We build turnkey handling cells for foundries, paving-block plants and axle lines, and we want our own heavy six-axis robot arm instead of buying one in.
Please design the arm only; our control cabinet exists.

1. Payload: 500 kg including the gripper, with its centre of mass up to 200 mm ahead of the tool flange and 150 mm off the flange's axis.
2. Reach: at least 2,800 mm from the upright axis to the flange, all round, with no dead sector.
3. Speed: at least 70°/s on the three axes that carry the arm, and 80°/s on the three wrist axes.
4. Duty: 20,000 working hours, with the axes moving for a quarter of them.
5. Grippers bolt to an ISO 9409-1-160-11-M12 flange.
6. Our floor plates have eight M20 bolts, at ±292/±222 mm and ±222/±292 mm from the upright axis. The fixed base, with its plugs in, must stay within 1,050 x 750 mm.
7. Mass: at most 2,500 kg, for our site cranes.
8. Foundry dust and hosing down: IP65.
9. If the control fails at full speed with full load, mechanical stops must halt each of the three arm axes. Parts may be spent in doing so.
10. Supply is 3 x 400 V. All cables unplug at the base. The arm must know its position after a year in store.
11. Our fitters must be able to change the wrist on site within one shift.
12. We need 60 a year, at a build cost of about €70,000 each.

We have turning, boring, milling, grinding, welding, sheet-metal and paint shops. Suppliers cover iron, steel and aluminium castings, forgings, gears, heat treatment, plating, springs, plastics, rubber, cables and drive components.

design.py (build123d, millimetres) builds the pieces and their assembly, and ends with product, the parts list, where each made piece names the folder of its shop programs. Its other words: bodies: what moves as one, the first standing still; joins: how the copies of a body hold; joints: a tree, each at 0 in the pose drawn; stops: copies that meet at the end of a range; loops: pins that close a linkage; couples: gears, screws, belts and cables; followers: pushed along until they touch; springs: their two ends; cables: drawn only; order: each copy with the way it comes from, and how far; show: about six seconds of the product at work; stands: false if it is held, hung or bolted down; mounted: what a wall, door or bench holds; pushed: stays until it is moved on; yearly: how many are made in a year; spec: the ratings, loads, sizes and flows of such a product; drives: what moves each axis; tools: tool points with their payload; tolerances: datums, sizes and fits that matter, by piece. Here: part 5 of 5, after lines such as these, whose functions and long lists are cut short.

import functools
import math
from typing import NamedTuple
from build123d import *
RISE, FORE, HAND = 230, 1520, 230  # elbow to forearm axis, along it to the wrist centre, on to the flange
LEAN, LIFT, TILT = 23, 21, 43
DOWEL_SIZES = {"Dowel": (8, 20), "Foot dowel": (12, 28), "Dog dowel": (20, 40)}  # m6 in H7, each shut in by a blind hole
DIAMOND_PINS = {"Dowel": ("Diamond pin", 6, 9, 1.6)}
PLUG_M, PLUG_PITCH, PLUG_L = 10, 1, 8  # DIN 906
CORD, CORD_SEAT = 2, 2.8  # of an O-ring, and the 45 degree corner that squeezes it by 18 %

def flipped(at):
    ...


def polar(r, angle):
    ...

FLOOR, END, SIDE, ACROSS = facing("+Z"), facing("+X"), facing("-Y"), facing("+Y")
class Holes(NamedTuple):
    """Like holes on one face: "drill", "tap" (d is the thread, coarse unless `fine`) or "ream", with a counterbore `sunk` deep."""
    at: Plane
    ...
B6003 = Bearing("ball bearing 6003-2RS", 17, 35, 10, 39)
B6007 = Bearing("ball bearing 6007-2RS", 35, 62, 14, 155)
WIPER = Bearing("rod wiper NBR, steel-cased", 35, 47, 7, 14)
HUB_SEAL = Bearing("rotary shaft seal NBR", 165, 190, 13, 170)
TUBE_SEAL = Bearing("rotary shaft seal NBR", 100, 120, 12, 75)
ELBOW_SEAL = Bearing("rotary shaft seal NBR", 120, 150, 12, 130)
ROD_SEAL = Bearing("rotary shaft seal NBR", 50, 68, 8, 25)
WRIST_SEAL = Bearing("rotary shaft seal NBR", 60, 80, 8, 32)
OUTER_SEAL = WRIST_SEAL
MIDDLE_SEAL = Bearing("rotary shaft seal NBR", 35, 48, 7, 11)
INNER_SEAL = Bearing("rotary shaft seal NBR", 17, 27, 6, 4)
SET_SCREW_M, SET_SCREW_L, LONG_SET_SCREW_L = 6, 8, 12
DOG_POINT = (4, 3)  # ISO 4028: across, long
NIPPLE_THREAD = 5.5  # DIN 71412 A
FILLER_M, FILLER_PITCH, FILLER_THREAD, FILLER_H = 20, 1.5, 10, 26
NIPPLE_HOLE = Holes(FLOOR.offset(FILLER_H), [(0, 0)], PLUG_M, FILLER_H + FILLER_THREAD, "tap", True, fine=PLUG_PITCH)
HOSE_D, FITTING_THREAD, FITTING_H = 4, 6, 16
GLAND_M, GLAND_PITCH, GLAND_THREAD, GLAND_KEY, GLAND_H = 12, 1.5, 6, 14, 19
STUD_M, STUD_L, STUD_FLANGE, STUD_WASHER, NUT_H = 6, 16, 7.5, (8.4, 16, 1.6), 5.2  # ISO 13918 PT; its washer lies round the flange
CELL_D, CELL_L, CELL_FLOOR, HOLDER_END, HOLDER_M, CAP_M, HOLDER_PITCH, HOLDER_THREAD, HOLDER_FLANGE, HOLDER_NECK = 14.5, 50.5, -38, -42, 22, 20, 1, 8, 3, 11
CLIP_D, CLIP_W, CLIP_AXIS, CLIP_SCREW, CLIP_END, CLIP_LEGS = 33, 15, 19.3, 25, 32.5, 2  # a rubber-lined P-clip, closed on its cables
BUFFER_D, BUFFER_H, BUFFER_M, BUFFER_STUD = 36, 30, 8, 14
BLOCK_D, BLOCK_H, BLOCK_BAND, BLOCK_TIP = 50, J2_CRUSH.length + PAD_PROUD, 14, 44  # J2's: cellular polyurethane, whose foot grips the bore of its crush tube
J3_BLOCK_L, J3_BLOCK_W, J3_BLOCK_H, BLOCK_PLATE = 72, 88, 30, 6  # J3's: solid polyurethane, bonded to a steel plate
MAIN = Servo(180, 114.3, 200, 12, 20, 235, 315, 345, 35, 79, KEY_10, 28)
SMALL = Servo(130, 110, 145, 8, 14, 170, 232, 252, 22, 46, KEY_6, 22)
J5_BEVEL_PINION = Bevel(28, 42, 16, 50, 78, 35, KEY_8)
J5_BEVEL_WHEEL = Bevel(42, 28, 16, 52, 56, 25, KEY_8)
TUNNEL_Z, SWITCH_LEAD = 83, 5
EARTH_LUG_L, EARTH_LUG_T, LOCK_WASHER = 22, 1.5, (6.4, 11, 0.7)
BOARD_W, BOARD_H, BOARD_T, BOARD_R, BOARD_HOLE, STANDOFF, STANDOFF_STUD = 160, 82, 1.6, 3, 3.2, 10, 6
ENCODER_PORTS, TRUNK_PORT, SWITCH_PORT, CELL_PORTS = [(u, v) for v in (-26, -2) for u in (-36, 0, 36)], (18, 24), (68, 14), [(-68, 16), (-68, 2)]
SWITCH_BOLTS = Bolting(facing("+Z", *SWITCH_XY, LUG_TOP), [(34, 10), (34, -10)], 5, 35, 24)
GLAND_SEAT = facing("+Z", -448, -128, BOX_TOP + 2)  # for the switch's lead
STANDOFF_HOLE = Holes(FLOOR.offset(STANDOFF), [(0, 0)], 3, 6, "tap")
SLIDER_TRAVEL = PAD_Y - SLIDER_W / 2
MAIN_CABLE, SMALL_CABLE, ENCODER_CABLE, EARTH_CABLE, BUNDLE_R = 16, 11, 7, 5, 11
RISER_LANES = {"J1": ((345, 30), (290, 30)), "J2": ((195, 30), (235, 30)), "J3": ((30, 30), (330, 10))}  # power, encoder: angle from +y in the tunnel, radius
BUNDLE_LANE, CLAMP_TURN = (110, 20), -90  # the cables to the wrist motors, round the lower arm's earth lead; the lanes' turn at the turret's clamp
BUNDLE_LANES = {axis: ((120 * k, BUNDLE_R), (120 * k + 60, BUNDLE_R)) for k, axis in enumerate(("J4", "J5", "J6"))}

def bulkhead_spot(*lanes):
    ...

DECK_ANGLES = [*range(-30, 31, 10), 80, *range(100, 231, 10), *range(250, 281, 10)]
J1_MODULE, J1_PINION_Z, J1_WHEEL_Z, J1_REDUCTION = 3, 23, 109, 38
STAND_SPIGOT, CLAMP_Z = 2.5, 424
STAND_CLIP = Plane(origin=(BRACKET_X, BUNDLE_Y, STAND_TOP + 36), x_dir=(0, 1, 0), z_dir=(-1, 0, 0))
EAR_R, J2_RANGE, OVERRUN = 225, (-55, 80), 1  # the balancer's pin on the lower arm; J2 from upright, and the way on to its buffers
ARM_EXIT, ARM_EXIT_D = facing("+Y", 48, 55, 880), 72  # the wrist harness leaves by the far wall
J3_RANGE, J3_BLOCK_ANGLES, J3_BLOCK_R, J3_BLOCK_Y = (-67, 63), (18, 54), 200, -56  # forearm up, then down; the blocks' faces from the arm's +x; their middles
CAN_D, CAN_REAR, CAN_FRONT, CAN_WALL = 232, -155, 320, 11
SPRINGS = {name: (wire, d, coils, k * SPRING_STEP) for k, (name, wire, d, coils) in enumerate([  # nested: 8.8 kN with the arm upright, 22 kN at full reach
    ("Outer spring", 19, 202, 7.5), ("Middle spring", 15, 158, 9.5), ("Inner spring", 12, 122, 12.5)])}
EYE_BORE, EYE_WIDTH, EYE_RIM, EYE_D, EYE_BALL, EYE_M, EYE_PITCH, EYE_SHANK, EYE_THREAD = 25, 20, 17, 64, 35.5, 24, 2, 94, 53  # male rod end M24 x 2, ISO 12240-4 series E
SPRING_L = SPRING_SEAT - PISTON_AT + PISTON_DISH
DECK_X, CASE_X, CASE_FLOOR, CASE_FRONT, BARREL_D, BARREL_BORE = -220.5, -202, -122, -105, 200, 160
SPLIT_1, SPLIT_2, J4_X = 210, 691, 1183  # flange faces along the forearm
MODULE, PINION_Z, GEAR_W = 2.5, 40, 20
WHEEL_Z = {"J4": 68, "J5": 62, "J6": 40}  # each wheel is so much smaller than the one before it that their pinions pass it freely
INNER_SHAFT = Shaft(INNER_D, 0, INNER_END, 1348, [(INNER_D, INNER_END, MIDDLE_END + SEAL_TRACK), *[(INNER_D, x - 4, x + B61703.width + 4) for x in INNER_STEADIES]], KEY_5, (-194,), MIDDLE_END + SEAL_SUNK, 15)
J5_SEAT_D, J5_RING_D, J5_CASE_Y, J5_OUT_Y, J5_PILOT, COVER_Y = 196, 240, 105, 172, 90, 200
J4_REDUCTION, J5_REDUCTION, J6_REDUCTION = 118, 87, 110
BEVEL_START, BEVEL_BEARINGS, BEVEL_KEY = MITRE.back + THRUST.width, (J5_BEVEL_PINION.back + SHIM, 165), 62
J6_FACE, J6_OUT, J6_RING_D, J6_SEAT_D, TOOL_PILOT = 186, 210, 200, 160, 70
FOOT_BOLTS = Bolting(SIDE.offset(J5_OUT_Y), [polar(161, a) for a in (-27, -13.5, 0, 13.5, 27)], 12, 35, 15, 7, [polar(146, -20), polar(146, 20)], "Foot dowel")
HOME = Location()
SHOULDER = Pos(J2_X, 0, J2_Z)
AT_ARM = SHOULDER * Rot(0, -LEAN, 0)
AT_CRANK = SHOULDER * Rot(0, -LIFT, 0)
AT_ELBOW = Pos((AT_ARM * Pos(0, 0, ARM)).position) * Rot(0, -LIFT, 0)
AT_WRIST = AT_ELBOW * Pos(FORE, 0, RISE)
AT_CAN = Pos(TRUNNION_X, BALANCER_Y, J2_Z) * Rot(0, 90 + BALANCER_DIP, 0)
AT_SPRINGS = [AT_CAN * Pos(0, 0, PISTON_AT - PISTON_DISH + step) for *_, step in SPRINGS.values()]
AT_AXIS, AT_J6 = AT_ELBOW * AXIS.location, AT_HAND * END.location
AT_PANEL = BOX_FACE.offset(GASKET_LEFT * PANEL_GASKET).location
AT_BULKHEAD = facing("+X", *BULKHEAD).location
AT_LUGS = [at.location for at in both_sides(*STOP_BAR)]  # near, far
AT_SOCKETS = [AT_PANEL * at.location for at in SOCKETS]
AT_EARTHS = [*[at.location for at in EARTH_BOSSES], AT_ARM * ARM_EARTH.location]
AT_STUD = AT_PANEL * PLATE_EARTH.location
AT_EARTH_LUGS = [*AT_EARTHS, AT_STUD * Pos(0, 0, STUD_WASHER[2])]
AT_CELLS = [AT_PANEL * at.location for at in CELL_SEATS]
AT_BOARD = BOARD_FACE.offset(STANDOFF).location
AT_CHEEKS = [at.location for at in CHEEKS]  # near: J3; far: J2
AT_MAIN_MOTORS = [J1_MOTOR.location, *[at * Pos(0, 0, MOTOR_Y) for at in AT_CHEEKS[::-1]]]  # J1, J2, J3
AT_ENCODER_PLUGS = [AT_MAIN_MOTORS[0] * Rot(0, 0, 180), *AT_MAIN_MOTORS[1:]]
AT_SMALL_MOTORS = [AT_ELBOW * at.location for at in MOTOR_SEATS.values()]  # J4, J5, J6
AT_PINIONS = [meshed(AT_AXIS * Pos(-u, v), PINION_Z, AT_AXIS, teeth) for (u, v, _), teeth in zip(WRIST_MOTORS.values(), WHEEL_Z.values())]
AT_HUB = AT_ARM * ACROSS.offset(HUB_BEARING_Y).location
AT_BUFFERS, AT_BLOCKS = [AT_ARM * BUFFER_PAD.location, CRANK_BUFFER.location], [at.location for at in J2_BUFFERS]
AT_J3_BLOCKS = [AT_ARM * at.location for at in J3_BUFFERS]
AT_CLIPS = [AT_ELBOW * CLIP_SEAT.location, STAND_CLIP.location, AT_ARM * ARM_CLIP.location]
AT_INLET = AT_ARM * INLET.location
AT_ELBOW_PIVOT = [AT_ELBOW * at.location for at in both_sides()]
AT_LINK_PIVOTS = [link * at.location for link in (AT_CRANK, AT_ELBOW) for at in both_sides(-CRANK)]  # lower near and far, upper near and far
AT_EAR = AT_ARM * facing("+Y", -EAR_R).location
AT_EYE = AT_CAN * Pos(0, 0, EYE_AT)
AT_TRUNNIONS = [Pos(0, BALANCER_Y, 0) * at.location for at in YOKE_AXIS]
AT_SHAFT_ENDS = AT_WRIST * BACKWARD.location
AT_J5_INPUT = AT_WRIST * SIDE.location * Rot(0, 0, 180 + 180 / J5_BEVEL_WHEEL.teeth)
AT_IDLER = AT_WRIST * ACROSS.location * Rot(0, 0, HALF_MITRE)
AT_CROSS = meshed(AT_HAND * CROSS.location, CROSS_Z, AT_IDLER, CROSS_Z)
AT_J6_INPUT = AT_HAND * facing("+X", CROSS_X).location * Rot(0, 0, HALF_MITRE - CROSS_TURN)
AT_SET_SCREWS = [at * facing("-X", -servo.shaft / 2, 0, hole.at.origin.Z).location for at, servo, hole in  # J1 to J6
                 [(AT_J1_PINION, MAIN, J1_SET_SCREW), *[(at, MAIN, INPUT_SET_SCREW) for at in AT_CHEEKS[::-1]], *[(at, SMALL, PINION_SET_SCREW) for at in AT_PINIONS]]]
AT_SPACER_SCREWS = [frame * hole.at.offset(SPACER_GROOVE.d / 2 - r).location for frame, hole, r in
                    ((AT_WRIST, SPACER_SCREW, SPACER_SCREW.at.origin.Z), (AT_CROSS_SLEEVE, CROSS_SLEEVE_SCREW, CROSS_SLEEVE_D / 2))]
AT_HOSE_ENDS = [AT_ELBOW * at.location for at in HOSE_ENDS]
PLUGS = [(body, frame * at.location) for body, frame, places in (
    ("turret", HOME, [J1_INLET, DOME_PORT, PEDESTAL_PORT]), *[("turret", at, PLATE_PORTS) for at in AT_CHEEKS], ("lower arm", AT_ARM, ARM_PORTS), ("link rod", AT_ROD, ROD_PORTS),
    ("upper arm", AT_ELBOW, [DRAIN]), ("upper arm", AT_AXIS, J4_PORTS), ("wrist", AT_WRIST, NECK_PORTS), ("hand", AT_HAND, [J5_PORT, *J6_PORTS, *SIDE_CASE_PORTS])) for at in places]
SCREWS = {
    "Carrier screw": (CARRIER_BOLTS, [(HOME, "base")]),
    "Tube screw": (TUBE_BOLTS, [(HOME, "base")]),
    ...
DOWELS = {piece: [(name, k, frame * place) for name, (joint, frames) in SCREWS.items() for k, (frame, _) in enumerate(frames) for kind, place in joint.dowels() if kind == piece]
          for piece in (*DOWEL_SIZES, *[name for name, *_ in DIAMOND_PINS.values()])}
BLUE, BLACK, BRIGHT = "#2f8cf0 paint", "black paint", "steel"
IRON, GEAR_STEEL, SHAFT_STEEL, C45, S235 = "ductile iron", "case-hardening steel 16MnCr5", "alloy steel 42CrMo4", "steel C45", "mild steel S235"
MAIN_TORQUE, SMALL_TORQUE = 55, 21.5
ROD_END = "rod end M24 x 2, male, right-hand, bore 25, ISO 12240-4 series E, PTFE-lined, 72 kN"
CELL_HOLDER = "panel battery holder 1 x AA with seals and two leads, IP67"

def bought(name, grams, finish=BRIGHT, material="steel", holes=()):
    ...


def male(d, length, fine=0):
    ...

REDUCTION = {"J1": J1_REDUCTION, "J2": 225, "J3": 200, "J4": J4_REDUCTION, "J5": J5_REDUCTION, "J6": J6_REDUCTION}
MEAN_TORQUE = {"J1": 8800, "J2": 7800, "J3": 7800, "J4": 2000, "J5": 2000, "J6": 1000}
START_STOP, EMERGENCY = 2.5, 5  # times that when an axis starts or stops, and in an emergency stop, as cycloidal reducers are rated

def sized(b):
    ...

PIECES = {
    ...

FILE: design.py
    **{name: bought(sized(b), b.grams, "black rubber", "rubber NBR")
       for name, b in (("Tube seal", TUBE_SEAL), ("Hub seal", HUB_SEAL), ("Link seal", ROD_SEAL), ("Elbow seal", ELBOW_SEAL), ("Wrist seal", WRIST_SEAL), ("Wiper", WIPER),
                       ("Outer shaft seal", OUTER_SEAL), ("Middle shaft seal", MIDDLE_SEAL), ("Inner shaft seal", INNER_SEAL))},
    **{f"{use} shim": bought(f"shim ring {size} x 1, steel, DIN 988", grams) for use, size, grams in (("Link", "40 x 50", 5.5), ("Elbow", "100 x 120", 27), ("Pinion", "35 x 45", 5), ("Mitre", "17 x 24", 1.8))},
    **{f"{piece} O-ring": {"bought": f"ORING {round(servo.pilot)}x{CORD}"} for piece, servo in (("Main motor", MAIN), ("Wrist motor", SMALL))},
    "Rod end": {**bought(ROD_END, 430), **male(EYE_M, (EYE_THREAD - EYE_SHANK, -EYE_SHANK), EYE_PITCH)},
    "Rod end ball": bought(ROD_END, 60),
    "Jam nut": {"bought": f"ISO4035 M{EYE_M}x{EYE_PITCH}"},
    "Thick washer": bought("thick washer DIN 6340, 13 x 35 x 5, hardened steel", 32, "blackened steel"),

    "Buffer": {**bought("polyurethane buffer 36 x 30 with M8 stud", 55, BLUE, "TPU"), **male(BUFFER_M, (0, -BUFFER_STUD))},
    "Buffer block": {**bought(f"cellular polyurethane buffer {BLOCK_D} x {BLOCK_H} with M8 stud", 85, BLUE, "TPU"), **male(BUFFER_M, (0, -BUFFER_STUD))},
    "J3 buffer block": bought(f"polyurethane block buffer {J3_BLOCK_L} x {J3_BLOCK_W} x {J3_BLOCK_H} on a steel plate, 90 Shore A, 0.6 kJ", 470, BLUE, "TPU"),
    "Grease plug": {**bought("taper screw plug DIN906 M10x1, steel, hexagon socket 5", 4, "zinc steel"), **male(PLUG_M, (0, -PLUG_L), PLUG_PITCH)},
    "Grease nipple": {**bought("grease nipple M10x1, DIN 71412 A, straight", 6, "zinc steel"), **male(PLUG_M, (0, -NIPPLE_THREAD), PLUG_PITCH)},
    "Filler bush": {**bought("reducing adapter M20x1.5 male, M10x1 female, with sealing ring", 90, BLUE),
                    "threads": [*male(FILLER_M, (0, -FILLER_THREAD), FILLER_PITCH)["threads"], *NIPPLE_HOLE.threads()]},
    "Hose fitting": {**bought("push-in fitting for a 4 mm lubrication line, straight, M10x1 taper", 10, "nickel steel", "brass C360"), **male(PLUG_M, (0, -FITTING_THREAD), PLUG_PITCH)},
    "P-clip": bought(f"P-clip {CLIP_D} mm, band {CLIP_W} wide, rubber-lined steel, M6", 23, "zinc steel"),
    **{f"{use} {part}": bought(f"heavy-duty connector size 16 B, {insert}, with bulkhead housing, flange gasket and hood, IP65", grams, "#7d8792 paint", "aluminium A380")
       for use, insert in (("Power", "coded, modules 4 x 70 A and 3 x 40 A at 690 V and 6 x 16 A"), ("Signal", "EMC version with a screen clamp, signal modules 24 V 5 A"))
       for part, grams in (("socket", 300), ("plug", 420))},
    "Earth lug": bought("crimp ring terminal DIN 46234 6-6", 4, "tin", "copper"),
    "Lock washer": bought("serrated lock washer DIN 6798 A 6.4", 0.3, "zinc steel", "spring steel"),
    "Zone switch": bought("inductive proximity switch, block type, 24 V, 10 mm", 140, "black plastic", "PBT-GF30"),
    "Standoff": bought(f"hexagon standoff M3 x {STANDOFF}, male-female", 2, "brass", "brass C360") | {"threads": STANDOFF_HOLE.threads() + male(3, (0, -STANDOFF_STUD))["threads"]},
    "Cable gland": {**bought("brass cable gland M12 x 1.5, cable 3 to 6.5 mm, IP68", 12, "nickel steel", "brass C360"), **male(GLAND_M, (0, -GLAND_THREAD), GLAND_PITCH)},
    "Cell holder": bought(CELL_HOLDER, 12, "black plastic", "PA6-GF30")
    | {"threads": male(HOLDER_M, (0, -HOLDER_THREAD), HOLDER_PITCH)["threads"] + male(CAP_M, (HOLDER_FLANGE, HOLDER_NECK), HOLDER_PITCH)["threads"]},
    "Cell cap": bought(f"screw cap of the {CELL_HOLDER}", 4, "black plastic", "PA6-GF30", [Holes(flipped(FLOOR.offset(HOLDER_FLANGE)), [(0, 0)], CAP_M, HOLDER_NECK - HOLDER_FLANGE + 1, "tap", fine=HOLDER_PITCH)]),
    "Cell": bought("primary cell ER14505, size AA, 3.6 V 2.4 Ah, not rechargeable", 18, "white plastic"),
    "Earth stud": {**bought("weld stud M6 x 16, ISO 13918 PT, steel 4.8, copper plated", 3, "copper plated steel", S235), **male(STUD_M, (2, STUD_L))},
    "Stud washer": {"bought": "ISO7089 M8"},
    "Earth nut": {"bought": f"ISO4032 M{STUD_M}"},
    "Large key": bought("parallel key DIN 6885 A 8 x 7 x 20", 8, material=C45),
    "Long key": bought("parallel key DIN 6885 A 5 x 5 x 28", 5, material=C45),
    "Gear washer": bought("shaft-end washer 6.4 x 25 x 3, hardened steel", 11, "blackened steel"),
    "Wheel washer": bought("shaft-end washer 8.4 x 32 x 4, hardened steel", 23, "blackened steel"),
    "Small key": bought("parallel key DIN 6885 A 5 x 5 x 16", 3, material=C45),
    "Set screw": {"bought": f"ISO4026 M{SET_SCREW_M}x{SET_SCREW_L}"},
    "Long set screw": {**bought(f"set screw with dog point ISO 4028 M{SET_SCREW_M} x {LONG_SET_SCREW_L}, steel 45H", 1.6, "blackened steel"), **male(SET_SCREW_M, (0, DOG_POINT[1] - LONG_SET_SCREW_L))},
    "Dowel": {"bought": "ISO2338 {}x{}".format(*DOWEL_SIZES["Dowel"])},
    "Foot dowel": bought("straight locating pin {} x {}, shank m6, head g6, hardened steel".format(*DOWEL_SIZES["Foot dowel"]), 25),
    "Dog dowel": bought("hardened dowel pin {} m6 x {}, steel, DIN 6325".format(*DOWEL_SIZES["Dog dowel"]), 98),
    **{name: bought(f"diamond locating pin after DIN 6321 C, head {DOWEL_SIZES[dowel][0]} g6, shank {shank} n6, hardened steel", 5) for dowel, (name, shank, *_) in DIAMOND_PINS.items()},
    **{name: {"bought": f"ISO4762 M{joint.m}x{joint.length}", "finish": "blackened steel"} for name, (joint, _) in SCREWS.items()},
}


# ================================================================ Bodies and joints
def named(*pieces):
    """Copies: "Pin" is its first, ("Pin", 2, 3) those."""
    return [f"{piece[0]}-{k}" for piece in ((p, 1) if isinstance(p, str) else p for p in pieces) for k in piece[1:]]


def screw_names(name, k=0):
    count = len(SCREWS[name][0].points)
    return [f"{name}-{k * count + i + 1}" for i in range(count)]


def dowel_names(name, k=0):
    return [f"{piece}-{i + 1}" for piece, dowels in DOWELS.items() for i, dowel in enumerate(dowels) if dowel[:2] == (name, k)]


def motor_case(piece, *numbers):
    return named(*[(f"{piece} {part}", *numbers) for part in ("flange", "stator", "brake", "encoder", "power plug", "encoder plug")])


def point(frame, x=0, y=0, z=0):
    return tuple((frame * Pos(x, y, z)).position)


def way(frame, x=0, y=0, z=1):
    return tuple((frame * Pos(x, y, z)).position - frame.position)


BODIES = {
    "base": named("Base", "J1 reducer carrier"),
    "stop slider": named("Stop slider", ("Slider bush", 1, 2)),
    "turret": named("Turret", "J1 reducer case", "Turret dog", "Tube seal", "Clamp stand", ("Harness clamp", 1, 2), "J2 reducer case", "J3 reducer case", ("Motor plate", 1, 2), ("Main motor O-ring", 1, 2, 3),
                    "Balancer yoke", ("Trunnion pin", 1, 2), "Bearing 6010 outer", ("Buffer", 2), ("Buffer block", 1, 2), ("J2 crush tube", 1, 2),
                    "Clip bracket", ("P-clip", 2)) + motor_case("Main motor", 1, 2, 3),
    "J1 input": named("J1 reducer input", "Centre gear"),
    "J1 rotor": named("Main motor rotor", "J1 pinion", "Bearing 6010 inner", "Set screw", "End washer"),
    "lower arm": named("Lower arm", "J2 reducer carrier", "Hatch cover", "Oval cover", "Front cover", "Grommet", "Buffer", "Hub bearing outer", "Hub seal", ("Elbow bearing cup", 1, 2), ("Elbow seal", 1, 2),
                       "Ear pin", "Ear ring", "Rod end ball", "Thick washer", "Inlet block", "Inlet plate", ("P-clip", 3), ("Earth lug", 3), ("Lock washer", 3), ("J3 buffer block", 1, 2)),
    "J2 rotor": named(("Main motor rotor", 2), "J2 reducer input", ("Set screw", 2)),
    "crank": named("Crank", "J3 reducer carrier", "Hub bearing inner", "Counterweight", "Link pin", ("Link cap", 1, 2), ("Link shim", 1, 2), ("Link bearing cone", 1, 2)),
    "J3 rotor": named(("Main motor rotor", 3), "J3 reducer input", ("Set screw", 3)),
    "link rod": named("Link rod", ("Link bearing cup", 1, 2, 3, 4), ("Link seal", 1, 2, 3, 4)),
    "balancer can": named("Balancer can", "Balancer lid", "Guide bush", "Wiper", *SPRINGS, ("Trunnion bush", 1, 2)),
    "balancer rod": named("Balancer rod", "Balancer piston", "Piston bush", "Rod end", "Jam nut"),
    "upper arm": named("Elbow housing", "Elbow pin", ("Elbow cap", 1, 2), ("Elbow bearing cone", 1, 2), ("Link pin", 2), ("Link cap", 3, 4), ("Link bearing cone", 3, 4), "Motor deck", "Rear tube",
                       "Front tube", "J4 reducer case", ("Bearing 6012 outer", 2), "Bearing 6003 outer", ("Bearing 61807 outer", 2, 3), "Filler bush", "Grease nipple", ("Elbow shim", 1, 2), ("Link shim", 3, 4),
                       ("Wrist motor O-ring", 1, 2, 3), "P-clip", "Outer shaft seal", ("Hose fitting", 1, 2)) + motor_case("Wrist motor", 1, 2, 3),
    **{f"J{k + 3} rotor": named(("Wrist motor rotor", k), f"J{k + 3} pinion", ("Set screw", k + 3), *[("Bearing 61807 inner", k + 1)] * (k < 3)) for k in (1, 2, 3)},
    "J4 shaft": named("Outer shaft", "J4 wheel", "J4 reducer input", ("Large key", 1, 2), ("Bearing 6012 inner", 2), "Bearing 6007 outer", "Bearing 61707 outer", "Large steady ring", "Middle shaft seal"),
    "wrist": named("Wrist base", "J4 reducer carrier", "J5 reducer case", "Neck sleeve", ("Bearing 6007 outer", 2), "Bearing 61809 outer", ("Bearing 6003 outer", 2, 3), "Bearing spacer", "Long set screw",
                   "Bearing 6012 inner"),
    "J5 shaft": named("Middle shaft", "J5 wheel", "Long key", ("Bearing 6007 inner", 1, 2), "Bearing 61807 inner", "Bearing 61707 inner", ("Bearing 61703 outer", 1, 2), ("Small steady ring", 1, 2), "Bearing 61803 outer",
                      "Bevel shaft", "Bevel pinion", "Pinion shim", ("Large key", 3), "Bearing 61809 inner", "Needle bearing", "Inner shaft seal"),
    "J5 input": named("J5 reducer input", "Bevel wheel", "Wheel washer"),
    "hand": named("J6 housing", "J5 reducer carrier", "Side plate", "Side case", "Side gasket", "Side cover", "Wrist seal", "Bearing 6012 outer", "Cross sleeve", ("Bearing 6003 outer", 4, 5), ("Bearing spacer", 2),
                  ("Long set screw", 2), "J6 reducer case"),
    "J6 shaft": named("Inner shaft", "J6 wheel", ("Small key", 1, 2), "Bearing 6003 inner", "Bearing 61807 outer", ("Bearing 61703 inner", 1, 2), "Bearing 61803 inner", "Mitre shaft", "Mitre gear", "Thrust bearing"),
    "idler": named("Wrist shaft", ("Mitre gear", 2), "Mitre shim", "Cross gear", "Gear washer", ("Small key", 3, 4), ("Bearing 6003 inner", 2, 3)),
    "cross shaft": named(("Wrist shaft", 2), ("Mitre gear", 3), ("Mitre shim", 2), ("Cross gear", 2), ("Gear washer", 2), ("Small key", 5, 6), ("Bearing 6003 inner", 4, 5)),
    "J6 input": named("J6 reducer input", ("Mitre gear", 4), ("Gear washer", 3)),
    "flange": named("Tool flange", "J6 reducer carrier"),
}
for set_name, (_, set_frames) in SCREWS.items():
    for place_number, (_, body_name) in enumerate(set_frames):
        BODIES[body_name] += screw_names(set_name, place_number) + dowel_names(set_name, place_number)
for plug_number, (body_name, _) in enumerate(PLUGS, 1):
    BODIES[body_name] += named(("Grease plug", plug_number))


def hinge(name, on, moves, frame, z=0, **more):
    return {"name": name, "type": "hinge", "on": on, "moves": moves or name, "at": point(frame, z=z), "axis": way(frame), **more}


AT_J2 = SHOULDER * ACROSS.location
JOINTS = [
    hinge("J1", "base", "turret", HOME, 230, range=[-181.5, 181.5]),
    {**hinge("stop slider", "base", None, AT_LUGS[1]), "type": "slide", "range": [-SLIDER_TRAVEL, SLIDER_TRAVEL]},
    # J3 is the elbow's angle, 25 to 155 degrees between lower arm and crank. Its motor turns the crank, which stands at J2 + J3.
    # The controller limits that sum, and beyond its limit a buffer keeps the counterweight off the base; here each has the other set for its full sweep
    hinge("J2", "turret", "lower arm", AT_J2, 200, range=[LEAN + end for end in J2_RANGE], after={"J3": 30}),
    hinge("J3", "lower arm", "upper arm", AT_ELBOW_PIVOT[1], range=list(J3_RANGE), after={"J2": 65}),
    hinge("crank", "turret", None, AT_J2, -200),
    hinge("crank pin", "crank", "link rod", AT_LINK_PIVOTS[1]),
    hinge("trunnion", "turret", "balancer can", AT_TRUNNIONS[1]),
    {**hinge("balancer stroke", "balancer can", "balancer rod", AT_CAN, CAN_FRONT - 20), "type": "slide", "range": [-28, 201]},
    hinge("J4", "upper arm", "wrist", AT_AXIS, J4_X + 20, range=[-350, 350]),
    hinge("J5", "wrist", "hand", AT_WRIST * ACROSS.location, -J5_CASE_Y, range=[-120 - TILT, 120 - TILT]),
    hinge("J6", "hand", "flange", AT_J6, J6_FACE, range=[-350, 350]),
    hinge("J1 input", "turret", None, HOME, 250),
    *[hinge(f"J{k + 1} rotor", "turret", None, at, 100) for k, at in enumerate(AT_MAIN_MOTORS)],
    hinge("J4 shaft", "upper arm", None, AT_AXIS, CASE_FRONT + 8),
    hinge("J5 input", "wrist", None, AT_J5_INPUT, 115),
    hinge("J5 shaft", "wrist", None, AT_SHAFT_ENDS, BEVEL_BEARINGS[0] + B6007.width / 2),
    hinge("J6 input", "hand", None, AT_J6_INPUT, 65),
    hinge("cross shaft", "hand", None, AT_CROSS, 84),
    hinge("idler", "hand", None, AT_IDLER, 84),
    hinge("J6 shaft", "upper arm", None, AT_SHAFT_ENDS, FORE - INNER_SHAFT.a - B6003.width / 2),
    hinge("J4 rotor", "upper arm", None, AT_PINIONS[0], DECK_X - 80),
    hinge("J5 rotor", "upper arm", None, AT_SMALL_MOTORS[1], 80),
    hinge("J6 rotor", "upper arm", None, AT_SMALL_MOTORS[2], 80),
]
SPUR, BEVEL = {axis: teeth / PINION_Z for axis, teeth in WHEEL_Z.items()}, J5_BEVEL_WHEEL.teeth / J5_BEVEL_PINION.teeth
RATIO = {**REDUCTION, "J1": J1_REDUCTION * J1_WHEEL_Z / J1_PINION_Z, "J4": J4_REDUCTION * SPUR["J4"], "J5": J5_REDUCTION * BEVEL * SPUR["J5"]}


def geared(follows, drive, ratio, *between):
    return {"follows": follows, "drive": drive, "ratio": ratio, "between": named(*between)}


# Each couple follows one joint. In truth the J5 shaft also turns with J4, and the J6 shafts with J4 and J5, which the controller adds to their motors
COUPLES = [
    *[{**geared(follows, output, REDUCTION[axis], f"{axis} reducer input", f"{axis} reducer carrier"), "unit": True}
      for axis, output, follows in zip(REDUCTION, ("J1", "J2", "crank", "J4", "J5", "J6"), ("J1 input", "J2 rotor", "J3 rotor", "J4 shaft", "J5 input", "J6 input"))],
    geared("J1 rotor", "J1 input", -J1_WHEEL_Z / J1_PINION_Z, "J1 pinion", "Centre gear"),
    geared("J4 rotor", "J4 shaft", -SPUR["J4"], "J4 pinion", "J4 wheel"),
    geared("J5 shaft", "J5 input", -BEVEL, "Bevel pinion", "Bevel wheel"),
    geared("J5 rotor", "J5 shaft", -SPUR["J5"], "J5 pinion", "J5 wheel"),
    geared("cross shaft", "J6 input", -1, ("Mitre gear", 3), ("Mitre gear", 4)),
    geared("idler", "cross shaft", -1, "Cross gear", ("Cross gear", 2)),
    geared("J6 shaft", "idler", -1, "Mitre gear", ("Mitre gear", 2)),
    geared("J6 rotor", "J6 shaft", -SPUR["J6"], "J6 pinion", "J6 wheel"),
]


def drive(axis, piece, k, efficiency, speed, **more):
    """Rated: the motor's torque through the gearing; peak: what the reducer allows at start and stop, to which the controller limits the motor's current."""
    torque = MAIN_TORQUE if piece == "Main motor" else SMALL_TORQUE
    return {"joint": axis, "by": named((f"{piece} stator", k), (f"{piece} rotor", k)), "rated": round(torque * RATIO[axis] * efficiency, -1), "peak": START_STOP * MEAN_TORQUE[axis],
            "speed": speed, "brake": True, **more}


# J2's rating is its motor's alone; the balancer adds 1.4 kN m at 23 degrees from upright, 2.9 at 45 and 5 at 80. The J6 motor turns with J4 as well as with J5
DRIVES = [
    drive("J1", "Main motor", 1, 0.83, 100, peak=18000), drive("J2", "Main motor", 2, 0.845, 80), drive("J3", "Main motor", 3, 0.845, 90, **{"with": "J2"}),  # J1's motor gives no more
    drive("J4", "Wrist motor", 1, 0.78, 90), drive("J5", "Wrist motor", 2, 0.76, 100, **{"with": "J4"}), drive("J6", "Wrist motor", 3, 0.75, 163, **{"with": "J5"}),
]
DOWELLED = {"Carrier screw": ["Base"], "Dog screw": ["Turret dog"], "Deck screw": ["J1 reducer case"], "Output screw": ["Crank", "Lower arm"], "Yoke screw": ["Turret"], "Weight screw": ["Counterweight"],
            "Motor deck screw": ["Elbow housing"], "Rear tube screw": ["Elbow housing"], "Front tube screw": ["Rear tube"], "Neck screw": ["J4 reducer carrier"],
            "J5 inner screw": ["J5 reducer carrier"], "Foot screw": ["J6 housing"], "Side case screw": ["J6 housing"], "Tool flange screw": ["J6 reducer carrier"]}
FOOT_DOWEL_D, FOOT_DOWEL_ZONE = DOWEL_SIZES[FOOT_BOLTS.dowel][0], 0.02  # their holes are placed so closely that both go in
TOLERANCES = {piece: {"features": [{"at": point(FOOT_BOLTS.at.location, u, v, side * FOOT_DOWEL_D / 2), "d": FOOT_DOWEL_D, "size": "H7", "position": FOOT_DOWEL_ZONE} for u, v in FOOT_BOLTS.pins]}
              for piece, side in (("Side plate", 1), ("J6 housing", -1))}
PRESSED = [  # the piece, then what is pressed into it or onto it; the rubbers are squeezed in by hand
    ("Base", "Bulkhead"), ("Stop bar", ("Stop pad", 1, 2, 3, 4)), ("Crush tube", ("Stop pad", 1, 3)), (("Crush tube", 2), ("Stop pad", 2, 4)), ("Stop slider", ("Slider bush", 1, 2)),
    *[(("J2 crush tube", k), ("Buffer block", k)) for k in (1, 2)], ("Cable tube", ("Tube liner", 1, 2)), ("Clamp stand", ("Harness clamp", 1, 2)),
    ("Turret", "Tube seal"), ("J1 pinion", "Bearing 6010 inner"), ("Balancer can", "Guide bush", "Wiper", ("Trunnion bush", 1, 2)),
    ("Lower arm", "Hub bearing outer", "Hub seal", ("Elbow bearing cup", 1, 2), ("Elbow seal", 1, 2), "Ear pin", "Grommet"), ("Crank", "Hub bearing inner"),
    ("Link rod", ("Link bearing cup", 1, 2, 3, 4), ("Link seal", 1, 2, 3, 4)), ("J4 pinion", ("Bearing 61807 inner", 2)), ("J5 pinion", ("Bearing 61807 inner", 3)),
    ("Elbow housing", "Outer shaft seal"), ("Outer shaft", "J4 wheel", ("Bearing 6012 inner", 2), "Large steady ring", "Middle shaft seal"),
    ("Middle shaft", "J5 wheel", "Bearing 6007 inner", "Bearing 61807 inner", "Bearing 61707 inner", ("Small steady ring", 1, 2), "Inner shaft seal"),
    ("Inner shaft", "J6 wheel", "Bearing 6003 inner", ("Bearing 61703 inner", 1, 2)), ("Neck sleeve", ("Bearing 6007 outer", 2)),
    ("Bevel shaft", "Bevel pinion", ("Bearing 6007 inner", 2), "Bearing 61809 inner", "Needle bearing"), ("Mitre shaft", "Mitre gear", "Bearing 61803 inner"),
    ("Wrist base", "Bearing 6012 inner"), ("Side case", "Wrist seal", "Bearing 6012 outer"),
    ("Wrist shaft", ("Mitre gear", 2), ("Bearing 6003 inner", 2)), (("Wrist shaft", 2), ("Mitre gear", 3), ("Bearing 6003 inner", 4)),
]
JOINS = [
    *[[copy, *named(host), "press"] for host, *pieces in PRESSED for copy in named(*pieces)],
    *[[dowel, f"{host}-1", "press"] for name, hosts in DOWELLED.items() for k, host in enumerate(hosts) for dowel in dowel_names(name, k)],
    *[[f"{size} steady ring-{k}", f"Bearing {number} outer-{k}", "glue"] for size, number, k in (("Large", 61707, 1), ("Small", 61703, 1), ("Small", 61703, 2))],
    [*named("Earth stud", "Connector plate"), "weld"],
]


# ================================================================ Order of assembly
def put(pieces, frame=None, travel=0, way_in=(0, 0, 1)):
    return {"put": pieces, **({"from": way(frame, *way_in), "travel": travel} if frame else {})}


def steer(pieces, frame, *moves):
    return {"put": pieces, "path": [way(frame, *move) for move in moves]}


def group(name, *steps):
    return {"group": name, "steps": [step for part in steps for step in (part if isinstance(part, list) else [part])]}


def joint_frame(name, k=0):
    joint, frames = SCREWS[name]
    return frames[k][0] * joint.at.location


def bolt(name, k=0, travel=0):
    return put(screw_names(name, k), joint_frame(name, k), travel or SCREWS[name][0].length + SCREWS[name][0].sunk + 5)


def bolt_from_sides(name, angles=(90, 270)):
    """Screws under an overhang come in from the nearest of these sides, then along their holes."""
    joint = SCREWS[name][0]
    nearest = lambda point: max(angles, key=lambda a: Vector(point).dot(Vector(polar(1, a))))
    return [steer([screw for screw, p in zip(screw_names(name), joint.points) if nearest(p) == a], joint_frame(name), (0, 0, joint.length + joint.sunk + 3), (*polar(260, a), 0)) for a in angles]


def dowel(name, k=0, side=1):
    return put(dowel_names(name, k), joint_frame(name, k), DOWEL_SIZES[SCREWS[name][0].dowel][1], (0, 0, side))


def rings(piece, k, parts=("outer", "inner")):
    return named(*[(f"{piece} {part}", k) for part in parts])


def unit(axis, *parts):
    return named(*[f"{axis} reducer {part}" for part in parts or ("case", "carrier", "input")])


def eye_fitted(piece, frames, first):
    return [step for k, at in enumerate(frames, first) for step in (put(rings(f"{piece} bearing", k, ("cup", "cone")), at, 60), put(named((f"{piece} seal", k)), at, 20))]


def pinned(piece, frames, pin, first):
    caps = [step for k, at in enumerate(frames) for step in (put(named((f"{piece} shim", first + k)), at, 90), put(named((f"{piece} cap", first + k)), at, 120), bolt(f"{piece} cap screw", first + k - 1))]
    return [put(named((f"{piece} pin", pin)), frames[0], 290), *caps]


def keyed(key, shaft_frame):
    return put(named(key), shaft_frame, 12, (1, 0, 0))


def driven(k, piece, number, gear, travel, *more):
    """A motor with its gear is built on the bench, then entered and bolted."""
    motor_frame = joint_frame(f"{piece} screw", number - 1)
    return [group(f"J{k} drive", put(motor_case(piece, number) + named((f"{piece} rotor", number))), put(named((f"{piece} O-ring", number)), motor_frame, 90, DOWN),
                  put(gear, motor_frame, 90, DOWN), put(named(("Set screw", k)), AT_SET_SCREWS[k - 1], 20), *more),
            put([f"@J{k} drive"], motor_frame, travel), bolt(f"{piece} screw", number - 1, 420)]


def steady(piece, size, k, *way_in):
    return [put(rings(piece, k), AT_AXIS, *way_in), put(named((f"{size} steady ring", k)), AT_AXIS, *way_in)]


def cross_shaft(name, k, at):
    """Everything is pressed on at the bench, with the shaft's end on the anvil."""
    return group(name, put(named(("Wrist shaft", k))), put(rings("Bearing 6003", 2 * k), at, 40, DOWN), put(named(("Mitre shim", k)), at, 30, DOWN), keyed(("Small key", 2 * k + 1), at),
                 put(named(("Mitre gear", k + 1)), at, 30, DOWN), put(named(("Bearing spacer", k)), at, 100), put(rings("Bearing 6003", 2 * k + 1), at, 40), keyed(("Small key", 2 * k + 2), at))


def cross_gear(k, at):
    return [put(named(("Cross gear", k)), at, 40), put(named(("Gear washer", k)), at, 15), bolt("Cross gear screw", k - 1)]


def lugged(k, travel):
    return [put(named((piece, k + 1)), AT_EARTH_LUGS[k], travel) for piece in ("Earth lug", "Lock washer")]


def earthed(k, travel):
    return [*lugged(k, travel), bolt("Earth screw", k, travel)]


def clipped(k, travel):
    return [put(named(("P-clip", k + 1)), AT_CLIPS[k], travel), bolt("Clip screw", k, travel)]


def crush_tube(k):
    return [group(f"tube {k}", put(named(("Crush tube", k))), put(named(("Stop pad", k)), AT_LUGS[k - 1], 12, DOWN), put(named(("Stop pad", k + 2)), AT_LUGS[k - 1], 12)), put([f"@tube {k}"], HOME, 70)]


def plugged(*numbers):
    return [put(named(("Grease plug", k)), PLUGS[k - 1][1], 15) for k in numbers]


def shoulder(axis, side):
    at = AT_CHEEKS[side]
    return [put(unit(axis, "case", "carrier"), at, 200), bolt("Output screw", side), put(named(("Motor plate", side + 1)), at, 60), bolt("Ring screw", side),
            *driven(3 - side, "Main motor", 3 - side, unit(axis, "input"), 160)]


DOWN, DOME_PLUG, ROD_PLUGS = (0, 0, -1), 2, (10, 11)
UNDER_FLARE = sum(abs(a) <= 30 for a in DECK_ANGLES)  # so many deck screws come in from the front, and take an angle head
ORDER = [  # turret and J1 reducer are joined on the bench; the base stands on trestles while it is fitted from below
    group("bulkhead", put(named("Nut plate")), put(named("Bulkhead"), AT_BULKHEAD, 30, DOWN), put(named("Bulkhead plate"), AT_BULKHEAD, 20, DOWN), bolt("Bulkhead screw")),
    group("dog", put(named("Turret dog")), dowel("Dog screw", side=-1)),
    group("turret", put(unit("J1")), put(named("Centre gear"), HOME, 100), bolt("Centre gear screw"), dowel("Deck screw"), put(named("Turret"), HOME, 130),
          steer(screw_names("Deck screw")[:UNDER_FLARE], HOME, (0, 0, 50), (260, 0, 0)), put(screw_names("Deck screw")[UNDER_FLARE:], HOME, 140), bolt("Wall screw"), put(["@dog"], HOME, 50, DOWN), bolt("Dog screw")),
    put(named("Base")), steer(["@bulkhead"], HOME, (190, 0, 0), (0, 0, -150)),
    *crush_tube(1), *crush_tube(2), group("slider", put(named("Stop slider")), [put(named(("Slider bush", k)), AT_LUGS[1], 70) for k in (1, 2)]),
    put(["@slider"], HOME, 70), put(named("Stop bar"), AT_LUGS[0], 630),
    *[step for k, at in enumerate(AT_LUGS) for step in (put(named(("End washer", k + 2)), at, 20), bolt("Stop screw", k))],
    put(named("Cable gland"), HOME, 20), put(named("Zone switch"), HOME, 20), bolt("Switch screw"),
    dowel("Carrier screw", side=-1), put(["@turret"], HOME, 150), bolt("Carrier screw"), put(named("Cable tube"), HOME, 400, DOWN), bolt("Tube screw"), put(named("Tube liner"), HOME, 150, DOWN),
    put(named("Tube seal"), HOME, 40), put(named(("Tube liner", 2)), HOME, 40), put(named("Clamp stand"), HOME, 40), bolt("Stand screw"), *[put(named(("Harness clamp", k)), HOME, 30) for k in (1, 2)],
    put(named("Clip bracket"), HOME, 20), bolt("Bracket screw"), *clipped(1, 20), *plugged(DOME_PLUG), dowel("Yoke screw"), put(named("Balancer yoke"), HOME, 40), bolt("Yoke screw"), bolt("Heel screw", travel=102),
    put(named(("Buffer", 2)), AT_BUFFERS[1], 25), *[step for k, at in enumerate(AT_BLOCKS) for step in (put(named(("Buffer block", k + 1)), at, 25), put(named(("J2 crush tube", k + 1)), at, 60))],
    group("weight", put(named("Counterweight")), dowel("Weight screw")),
    group("crank", put(named("Crank")), put(named("Hub bearing inner"), AT_HUB, 50), dowel("Output screw", 0), put(["@weight"], AT_CRANK, 60, (-1, 0, 0)), bolt("Weight screw")),
    group("links", put(named("Lower arm")), put(named("Hub bearing outer"), AT_HUB, 80, DOWN), put(named("Hub seal"), AT_HUB, 30, DOWN), dowel("Output screw", 1), eye_fitted("Elbow", AT_ELBOW_PIVOT, 1),
          put(named("Ear pin"), AT_EAR, 90), put(named("Ear ring"), AT_EAR, 40), put(named("Rod end", "Rod end ball"), AT_EAR, 50), put(named("Thick washer"), AT_EAR, 10), bolt("Rod end screw"),
          put(named("Jam nut"), AT_CAN, 55, DOWN),
          put(named("Buffer"), AT_BUFFERS[0], 25), put(named("Grommet"), AT_ARM * ARM_EXIT.location, 40),
          [step for k, at in enumerate(AT_J3_BLOCKS) for step in (put(named(("J3 buffer block", k + 1)), at, 40), bolt("Block screw", k))],
          put(named("Inlet block"), AT_INLET, 25), put(named("Inlet plate"), AT_INLET, 20), bolt("Inlet screw"), clipped(2, 120), earthed(2, 120),
          [step for cover, set_name in (("Hatch cover", "Hatch screw"), ("Oval cover", "Oval cover screw"), ("Front cover", "Front cover screw"))
           for step in (put(named(cover), joint_frame(set_name), 20), bolt(set_name))],
          put(["@crank"], AT_CHEEKS[0], 250)),
    put(["@links"], AT_ARM, 700), *shoulder("J2", 1), *shoulder("J3", 0),
    put(named("Elbow housing"), AT_ARM, 240), *pinned("Elbow", AT_ELBOW_PIVOT, 1, 1),
    group("rod", put(named("Link rod")), eye_fitted("Link", AT_LINK_PIVOTS, 1), plugged(*ROD_PLUGS)), put(["@rod"], AT_CRANK, 260, (-0.94, 0, 0.34)), *pinned("Link", AT_LINK_PIVOTS[:2], 1, 1),
    # A press closes the balancer on the bench. With the arm upright, its rod is then screwed onto the rod end by a key through the lid's vent
    group("piston", put(named("Balancer rod")), put(named("Balancer piston"), AT_CAN, 30, DOWN), put(named("Piston bush"), AT_CAN, 50, DOWN), bolt("Piston screw")),
    group("balancer", put(named("Balancer can")), put(named("Guide bush"), AT_CAN, 60), put(named("Wiper"), AT_CAN, 20), [put(named(("Trunnion bush", k + 1)), at, 30) for k, at in enumerate(AT_TRUNNIONS)],
          put(named(*SPRINGS), AT_CAN, 480, DOWN), put(["@piston"], AT_CAN, 540, DOWN), put(named("Balancer lid"), AT_CAN, 20, DOWN), bolt("Lid screw")),
    # Until its upper end is pinned, the link rod swings aside for the driver at the inner trunnion
    put(["@balancer"], AT_CAN, 450, DOWN), *[step for k, at in enumerate(AT_TRUNNIONS) for step in (steer(named(("Trunnion pin", k + 1)), at, (0, 0, 47.5), (0, 200, 0)), bolt("Trunnion screw", k))],
    *pinned("Link", AT_LINK_PIVOTS[2:], 2, 3),
    group("J1 pinion", put(named("J1 pinion")), put(rings("Bearing 6010", 1), HOME, 190)),
    *driven(1, "Main motor", 1, ["@J1 pinion"], 260, put(named("End washer"), HOME, 170, DOWN), bolt("End screw", travel=190)),
    dowel("Rear tube screw"), put(named("Rear tube"), AT_AXIS, 30), *bolt_from_sides("Rear tube screw"), dowel("Front tube screw"), put(named("Front tube"), AT_AXIS, 30), *bolt_from_sides("Front tube screw"),
    group("middle shaft", put(named("Middle shaft")), steady("Bearing 61707", "Large", 1, 760)),
    group("inner shaft", put(named("Inner shaft")), steady("Bearing 61703", "Small", 1, 530, DOWN), steady("Bearing 61703", "Small", 2, 560)),
    # The shafts are nested on the bench, each with its front end on the anvil; a thin sleeve leads every seal's lip over keyways and splines
    group("shafts", put(named("Outer shaft")), put(rings("Bearing 6012", 2), AT_AXIS, 60, DOWN), keyed("Large key", AT_AXIS), put(named("J4 wheel"), AT_AXIS, 50, DOWN),
          put(["@middle shaft"], AT_AXIS, 1500, DOWN), put(named("Middle shaft seal"), AT_AXIS, 70, DOWN), put(rings("Bearing 6007", 1), AT_AXIS, 70, DOWN),
          keyed("Long key", AT_AXIS), put(named("J5 wheel"), AT_AXIS, 50, DOWN), put(rings("Bearing 61807", 1), AT_AXIS, 20, DOWN),
          put(["@inner shaft"], AT_AXIS, 1560, DOWN), put(named("Inner shaft seal"), AT_AXIS, 50, DOWN),
          keyed("Small key", AT_AXIS), put(named("J6 wheel"), AT_AXIS, 50, DOWN), put(rings("Bearing 6003", 1), AT_AXIS, 20, DOWN)),
    put(named("Outer shaft seal"), AT_AXIS, 170, DOWN), put(["@shafts"], AT_AXIS, 1950, DOWN), dowel("Motor deck screw"), put(named("Motor deck"), AT_AXIS, 330, DOWN), bolt("Motor deck screw"),
    keyed(("Large key", 2), AT_AXIS), put(unit("J4"), AT_AXIS, 220), bolt("J4 case screw"), dowel("Neck screw"),
    *[group(f"J{k} pinion", put(named(f"J{k} pinion")), put(rings("Bearing 61807", k - 2), AT_AXIS, 20)) for k in (4, 5)],
    *[step for k, gear in enumerate(("@J4 pinion", "@J5 pinion", "J6 pinion-1"), 1) for step in driven(k + 3, "Wrist motor", k, [gear], 330)], *clipped(0, 20),
    group("bevel shaft", put(named("Bevel shaft")), put(rings("Bearing 61809", 1), AT_SHAFT_ENDS, 140, DOWN), put(named("Needle bearing"), AT_SHAFT_ENDS, 20, DOWN)),
    group("mitre shaft", put(named("Mitre shaft")), put(rings("Bearing 61803", 1), AT_SHAFT_ENDS, 150, DOWN)),
    group("cartridge", put(named("Neck sleeve")), put(rings("Bearing 6007", 2), AT_SHAFT_ENDS, 30, DOWN), put(["@bevel shaft"], AT_SHAFT_ENDS, 200), put(named("Pinion shim"), AT_SHAFT_ENDS, 45, DOWN),
          keyed(("Large key", 3), AT_SHAFT_ENDS), put(named("Bevel pinion"), AT_SHAFT_ENDS, 45, DOWN), put(["@mitre shaft"], AT_SHAFT_ENDS, 225), put(named("Thrust bearing"), AT_SHAFT_ENDS, 35, DOWN),
          keyed(("Small key", 2), AT_SHAFT_ENDS), put(named("Mitre gear"), AT_SHAFT_ENDS, 35, DOWN)),
    cross_shaft("idler", 1, AT_IDLER), cross_shaft("cross shaft", 2, AT_CROSS),

    group("cross sleeve", put(named("Cross sleeve")), put(["@cross shaft"], AT_CROSS, 120, DOWN), put(named(("Long set screw", 2)), AT_SPACER_SCREWS[1], 25)),
    group("J5 reducer", put(unit("J5")), put(named("Bevel wheel"), AT_J5_INPUT, 40, DOWN), put(named("Wheel washer"), AT_J5_INPUT, 15, DOWN), bolt("Bevel wheel screw"), dowel("J5 inner screw")),
    group("J6 reducer", put(unit("J6")), put(named(("Mitre gear", 4)), AT_J6, 40, DOWN), put(named(("Gear washer", 3)), AT_J6, 15, DOWN), bolt("Mitre gear screw"), dowel("Tool flange screw")),
    group("side case", put(named("Side case")), put(named("Wrist seal"), AT_IDLER, 70), put(rings("Bearing 6012", 1), AT_IDLER, 60)),
    group("hand", put(named("J6 housing")), put(["@cross sleeve"], AT_CROSS, 110), put(["@J6 reducer"], AT_J6, 70), bolt("J6 case screw"), put(named("Tool flange"), AT_J6, 25), bolt("Tool flange screw"),
          dowel("Foot screw"), dowel("Side case screw"), put(["@side case"], AT_CROSS, 70), bolt("Side case screw"), cross_gear(2, AT_CROSS)),
    group("wrist", put(named("Wrist base")), put(["@idler"], AT_IDLER, 280, DOWN), put(named("Long set screw"), AT_SPACER_SCREWS[0], 25), put(["@cartridge"], AT_SHAFT_ENDS, 250), bolt("Sleeve screw", travel=40),
          put(["@J5 reducer"], AT_J5_INPUT, 100), bolt("J5 case screw"), put(["@hand"], AT_IDLER, 360), put(named("Side plate"), AT_J5_INPUT, 25), bolt("J5 inner screw"), bolt("J5 outer screw"), bolt("Foot screw"),
          cross_gear(1, AT_IDLER), put(named("Side gasket"), AT_IDLER, 20), put(named("Side cover"), AT_IDLER, 20), bolt("Side cover screw")),
    put(["@wrist"], AT_AXIS, 100), *bolt_from_sides("Neck screw"),
    put(named("Filler bush"), AT_ELBOW, 20), put(named("Grease nipple"), AT_ELBOW, 20), *[put(named(("Hose fitting", k)), at, 15) for k, at in enumerate(AT_HOSE_ENDS, 1)],
    *plugged(*[k for k in range(1, len(PLUGS) + 1) if k not in (DOME_PLUG, *ROD_PLUGS)]),
    put(named(("Standoff", 1, 2, 3, 4)), AT_BOARD, 130), put(named("Encoder board"), AT_BOARD, 130), bolt("Board screw", travel=130), *earthed(0, 130), *earthed(1, 130),
    group("panel", put(named("Connector plate")), put(named("Earth stud"), AT_STUD, 20), put(named("Stud washer"), AT_STUD, 20), lugged(len(AT_EARTHS), 20), put(named("Earth nut"), AT_STUD, 20),
          put(named(("Cell holder", 1, 2)), AT_PANEL, 60),
          *[step for k, (use, n) in enumerate([("Power", 1), ("Power", 2), ("Power", 3), ("Signal", 1)]) for step in (put(named((f"{use} socket", n), (f"{use} plug", n)), AT_PANEL, 30), bolt("Socket screw", k))]),
    put(named("Panel gasket"), AT_PANEL, 20), put(["@panel"], AT_PANEL, 60), bolt("Panel screw", travel=140), put(named(("Cell", 1, 2)), AT_PANEL, 60), put(named(("Cell cap", 1, 2)), AT_PANEL, 20),
]


# ================================================================ Electrics
# The controller's cabinet (3 x 400 V, 20 kVA) is left out; its four cables end at the base's plugs. Its stop circuit takes away the drives' power and the brakes' 24 V.
# The three power sockets are coded, and each serves one main motor and one wrist motor: J1 and J4, J2 and J5, J3 and J6.
# Rail                source                          cable                                           load
# 3 x 400 V, 29 A     drives 1 to 3 (68 A peak)       70 A contacts, 4 x 6 mm2, 16 across             J1, J2, J3 motors
# 3 x 400 V, 13 A     drives 4 to 6 (33 A peak)       40 A contacts, 4 x 2.5 mm2, 11 across           J4, J5, J6 motors
# 24 V, 6 x 1.2 A     one brake output an axis        16 A contacts, a pair in each power cable       spring-applied brakes
# 5 V, 6 x 0.15 A     encoder inputs 1 to 6           signal socket, encoder board, 3 pairs, 7 across encoders, which also report the windings' temperature
# 3.6 V, 6 x 30 uA    two cells in the connector plate encoder board, the third pair of each cable    the encoders' turn counters; one cell keeps them while the other is changed
# 24 V, 20 mA         a controller input              signal socket, encoder board, 5 across          zone switch: it sees the dog pass at -140 degrees, and so checks J1's count
# Earth               cabinet's earth bar             each power socket's frame, 6 mm2                base, connector plate and lower arm by their own leads; each motor by its fourth core
# Screen              cabinet's screen bar            signal socket's frame, the D-sub plugs' shells  each encoder cable's braid, clamped all round in its hood; the board joins them to the base
def course(body, frame, *points):
    return [(body, Vector(point(frame, *p))) for p in points]


def strand(corners, angle, r):
    """One lane of a bundle: it keeps its place beside the bundle's middle line."""
    side, laid = Vector(0, 1, 0), []
    legs = [(b[1] - a[1]).normalized() for a, b in zip(corners, corners[1:])]
    for (body, p), before, after in zip(corners, legs[:1] + legs, legs + legs[-1:]):
        ahead, bend = (before + after).normalized(), after - before
        side = (side - ahead * side.dot(ahead)).normalized()
        aside = side * polar(r, angle)[0] + ahead.cross(side) * polar(r, angle)[1]
        mitre = bend * aside.dot(bend) / bend.dot(bend) * (1 / ahead.dot(after) - 1) if bend.length > 0.01 else Vector()
        laid.append((body, p + aside + mitre))
        side = (side - after * side.dot(after)).normalized()
    return laid


def cable(d, finish, corners):
    """It runs from the first corner to the last and rounds those between, touching each leg in its middle."""
    legs = list(zip(corners, corners[1:]))
    shares = [0, *[0.5] * (len(legs) - 2), 1]
    return {"d": d, "finish": finish, "through": [[b[0], tuple(a[1] + (b[1] - a[1]) * share), tuple((b[1] - a[1]).normalized())] for (a, b), share in zip(legs, shares)]}


def sealed(*lanes):
    return course("base", AT_BULKHEAD, *[(*bulkhead_spot(*lanes), z) for z in (-48, 0, 48)])


# From the bulkhead the harness lies in a free loop under the base's drum and rises through the tube to the turret's clamp: 1 m, in which J1 twists it by half a turn either way
RISER = [*sealed(), *course("base", HOME, (-47, 190, 35), (125, 148, 34), (114, 9, 40), (0, 0, 61), (0, 0, 184), (0, 0, 300))]


def riser(angle, r):
    clamped = lambda body, z: course(body, HOME, (*polar(r, angle + CLAMP_TURN), CLAMP_Z + z))
    return [*sealed((angle, r)), *strand(RISER, angle, r)[3:-1], *clamped("base", -32), *clamped("turret", 76)]


# From the stand's clip to the gear case's, the bundle lies in a braided sleeve. Its loops under the shoulder (680 long) and round the elbow hang free, and are long enough for the whole range:
# their points only give them their shape. The sleeve, and the ties that hold the main motors' cables to the rims of the cheeks' holes, are not drawn
EXIT_X, EXIT_Z = ARM_EXIT.origin.X, ARM_EXIT.origin.Z
UP_THE_ARM = [*riser(*BUNDLE_LANE)[:-1], *course("turret", STAND_CLIP.location, (0, 40, CLIP_AXIS), (0, -58, CLIP_AXIS)), *course("turret", HOME, (-72, 118, 588), (-40, 201, 435), (125, 135, 436), (174, 101, 551)),
              *course("lower arm", AT_INLET, (0, 0, 72), (0, 0, -22), (0, -2, -110)), *course("lower arm", AT_ARM, (40, 90, 90)), *course("lower arm", AT_CLIPS[2], (0, -70, CLIP_AXIS), (0, 70, CLIP_AXIS))]
WRIST_BUNDLE = [*UP_THE_ARM, *course("lower arm", AT_ARM, (56, 76, 450), (52, 8, 700), *[(EXIT_X, y, EXIT_Z) for y in (-40, 108, 188)], (50, 218, 1020)),
                *course("upper arm", AT_ELBOW, (10, 225, 100)), *course("upper arm", AT_CLIPS[0], (0, -65, CLIP_AXIS), (0, 65, CLIP_AXIS))]
POWER_PINS, EARTH_PIN, SOCKET_OF = [(0, 16), (0, -18)], (-8, 37), (2, 0, 1)  # in a power socket: the main motor's and the wrist motor's; the sockets of J1, J2 and J3
# Whatever ends on the connector plate crosses the box in a service loop, which lets the plate come off by 120 and swing aside; the encoders stay plugged in
IN_THE_BOX = {  # the power cable's way, then the encoder cable's
    "J1": ([(-401, 24, 131), (-404, 91, 79), (-328, 86, 43)], [(-443, 27, 100), (-340, 25, 62)]),
    "J2": ([(-392, 44, 158), (-445, -23, 107), (-386, -81, 85)], [(-441, 2, 127), (-434, -20, 82)]),
    "J3": ([(-404, 32, 227), (-467, -52, 192), (-414, -47, 96)], [(-445, -96, 95), (-321, 5, 49)]),
    "J4": ([(-422, -7, 59), (-437, 78, 107), (-343, 69, 122)], [(-450, 3, 101), (-345, 6, 108)]),
    "J5": ([(-392, -34, 59), (-349, -97, 69), (-307, -78, 111)], [(-446, 23, 166), (-336, 79, 72)]),
    "J6": ([(-415, 19, 57), (-405, -83, 74), (-331, -85, 46)], [(-443, -99, 117), (-319, -23, 77)]),
}
TO_THE_MOTOR = {  # after the riser or the lower arm, likewise
    "J1": (course("turret", HOME, (69, -98, 520), (155, -220, 543), (156, -369, 543), (20, -373, 525)),
           course("turret", HOME, (42, -94, 527), (45, -117, 642), (45, -121, 785))),
    "J2": (course("turret", HOME, (74, 140, 521), (167, 230, 547), (194, 329, 559), (258, 377, 590)),
           course("turret", HOME, (56, 149, 551), (156, 226, 579), (185, 364, 592), (382, 521, 631), (393, 615, 694))),
    "J3": (course("turret", HOME, (103, -89, 508), (186, -208, 554), (207, -321, 561), (261, -373, 593)),
           course("turret", HOME, (61, -105, 551), (153, -220, 583), (165, -378, 598), (161, -539, 682), (164, -613, 720))),
    "J4": (course("upper arm", AT_ELBOW, (-226, 255, 290), (-282, 124, 391), (-299, 0, 410), (-286, -146, 382), (-205, -227, 315), (-121, -236, 230), (-192, -232, 154)),
           course("upper arm", AT_ELBOW, (-258, 245, 297), (-305, 131, 429), (-366, -2, 416), (-347, -134, 358), (-310, -197, 325), (-291, -239, 280))),
    "J5": (course("upper arm", AT_ELBOW, (-222, 223, 178)),
           course("upper arm", AT_ELBOW, (-258, 222, 209))),
    "J6": (course("upper arm", AT_ELBOW, (-217, 247, 282), (-166, 160, 419), (-173, 104, 469), (-225, 65, 460), (-250, 67, 415)),
           course("upper arm", AT_ELBOW, (-212, 217, 305), (-242, 158, 342))),
}


def wrist_lane(corners, *lane):
    return [*sealed(BUNDLE_LANE, lane), *strand(corners, *lane)[3:]]


def on_board(port, *heights):
    return course("base", AT_BOARD, *[(*port, z) for z in heights])


def in_socket(k, pin, lead):
    return course("base", AT_SOCKETS[k], (*pin, -18), (*pin, -18 - lead))


def to_lug(k, body="base"):
    return course(body, AT_EARTH_LUGS[k], (2 * EARTH_LUG_L, 0, 3), (EARTH_LUG_L, 0, 3))


def motor_cables(k, axis):
    servo, frames, body = (MAIN, (AT_MAIN_MOTORS[k], AT_ENCODER_PLUGS[k]), "turret") if k < 3 else (SMALL, [AT_SMALL_MOTORS[k - 3]] * 2, "upper arm")
    starts = in_socket(SOCKET_OF[k % 3], POWER_PINS[k // 3], 52 if k < 3 else 38), on_board(ENCODER_PORTS[k], BOARD_T, 12, 64)
    runs = []
    for kind, (lead, heading), d, finish in ((0, servo.power_lead(), MAIN_CABLE if k < 3 else SMALL_CABLE, "#7b8794 rubber"), (1, servo.encoder_lead(), ENCODER_CABLE, "#59616b rubber")):
        lane = riser(*RISER_LANES[axis][kind]) if k < 3 else wrist_lane(WRIST_BUNDLE, *BUNDLE_LANES[axis][kind])
        runs.append(cable(d, finish, [*starts[kind], *course("base", HOME, *IN_THE_BOX[axis][kind]), *lane, *TO_THE_MOTOR[axis][kind],
                                      *course(body, frames[kind], tuple(lead + heading * 6 * d), tuple(lead))]))
    return runs


EARTH_GREEN = "#7fae2e rubber"
CABLES = [
    *[run for k, axis in enumerate(REDUCTION) for run in motor_cables(k, axis)],
    cable(10, "black rubber", [*in_socket(3, (0, 10), 34), *course("base", HOME, (-405, -152, 186), (-453, -123, 225)), *on_board(TRUNK_PORT, 72, 4, BOARD_T)]),
    cable(SWITCH_LEAD, "black rubber", [*course("base", SWITCH_BOLTS.at.location, (-2, 0, 18), (-40, 0, 18)), *course("base", GLAND_SEAT.location, (0, 0, 73), (0, 0, -20), (0, 0, -58)),
                                        *on_board(SWITCH_PORT, 32, BOARD_T)]),
    *[cable(3, "#b3261e rubber", [*course("base", at, (0, 0, HOLDER_END), (0, 0, HOLDER_END - 14)), *course("base", HOME, *loop), *on_board(port, 26, BOARD_T)])  # twin leads
      for at, port, loop in zip(AT_CELLS, CELL_PORTS, ([(-399, 120, 144), (-449, 55, 149)], [(-402, 104, 137), (-437, 50, 127)]))],
    cable(EARTH_CABLE, EARTH_GREEN, [*in_socket(0, EARTH_PIN, 20), *course("base", HOME, (-428, 44, 222), (-378, 33, 198)), *to_lug(0)]),
    cable(EARTH_CABLE, EARTH_GREEN, [*in_socket(1, EARTH_PIN, 20), *course("base", HOME, (-432, 44, 139)), *to_lug(3)]),
    cable(EARTH_CABLE, EARTH_GREEN, [*to_lug(1)[::-1], *course("base", HOME, (-390, 57, 131), (-330, 17, 105)), *UP_THE_ARM, *course("lower arm", AT_ARM, (39, 56, 348), (13, 73, 345)), *to_lug(2, "lower arm")]),
    cable(HOSE_D, BLUE.replace("paint", "plastic"), [corner for at, ends in zip(AT_HOSE_ENDS, ((1, 8, 36), (44, 8, 1))) for corner in course("upper arm", at, *[(0, 0, z) for z in ends])]),  # the gear case's hose
]

product = {
    "name": "Six-axis industrial robot, 500 kg, with parallelogram elbow drive",
    "yearly": 60,
    "pieces": PIECES,
    "bodies": BODIES,
    "joins": JOINS,
    "tolerances": TOLERANCES,
    "joints": JOINTS,
    "loops": [{"between": ["link rod", "upper arm"], "at": point(AT_LINK_PIVOTS[3]), "axis": (0, 1, 0)},
              {"between": ["balancer rod", "lower arm"], "at": point(AT_EYE), "axis": (0, 1, 0)}],
    "couples": COUPLES,
    "followers": [{"joint": "stop slider", "between": named("Stop slider", "Turret dog"), "pushed": True}],
    "stops": [{"joint": "stop slider", "at": way * SLIDER_TRAVEL, "between": named("Stop slider", ("Stop pad", k))} for k, way in ((1, -1), (2, 1))],
    "springs": [{"copy": copy, "from": ["balancer can", point(at, z=SPRING_L)], "to": ["balancer rod", point(at)]} for copy, at in zip(named(*SPRINGS), AT_SPRINGS)],
    "drives": DRIVES,
    "tools": [{"on": "Tool flange-1", "at": point(AT_J6, z=HAND), "payload_kg": 500}],
    "cables": CABLES,
    "order": ORDER,
    "show": [{"move": {"J2": 62, "J3": -20, "J5": 26}, "seconds": 1.4}, {"move": {"J2": 25, "J3": -9, "J5": 52}, "seconds": 0.9},
             {"move": {"J1": 100, "J6": 160}, "seconds": 1.3}, {"move": {"J2": 55, "J3": -35, "J4": 90, "J5": -30}, "seconds": 1.2},
             {"move": {"J1": 0, "J2": 0, "J3": 0, "J4": 0, "J5": 0, "J6": -200}, "seconds": 2.3}],
    "stands": False,
    "mounted": ["Base-1"],
    "spec": {"grams": 2170000, "volts": 400, "ip": 65, "mates": [["Tool flange-1", "PCD 160"]]},
}
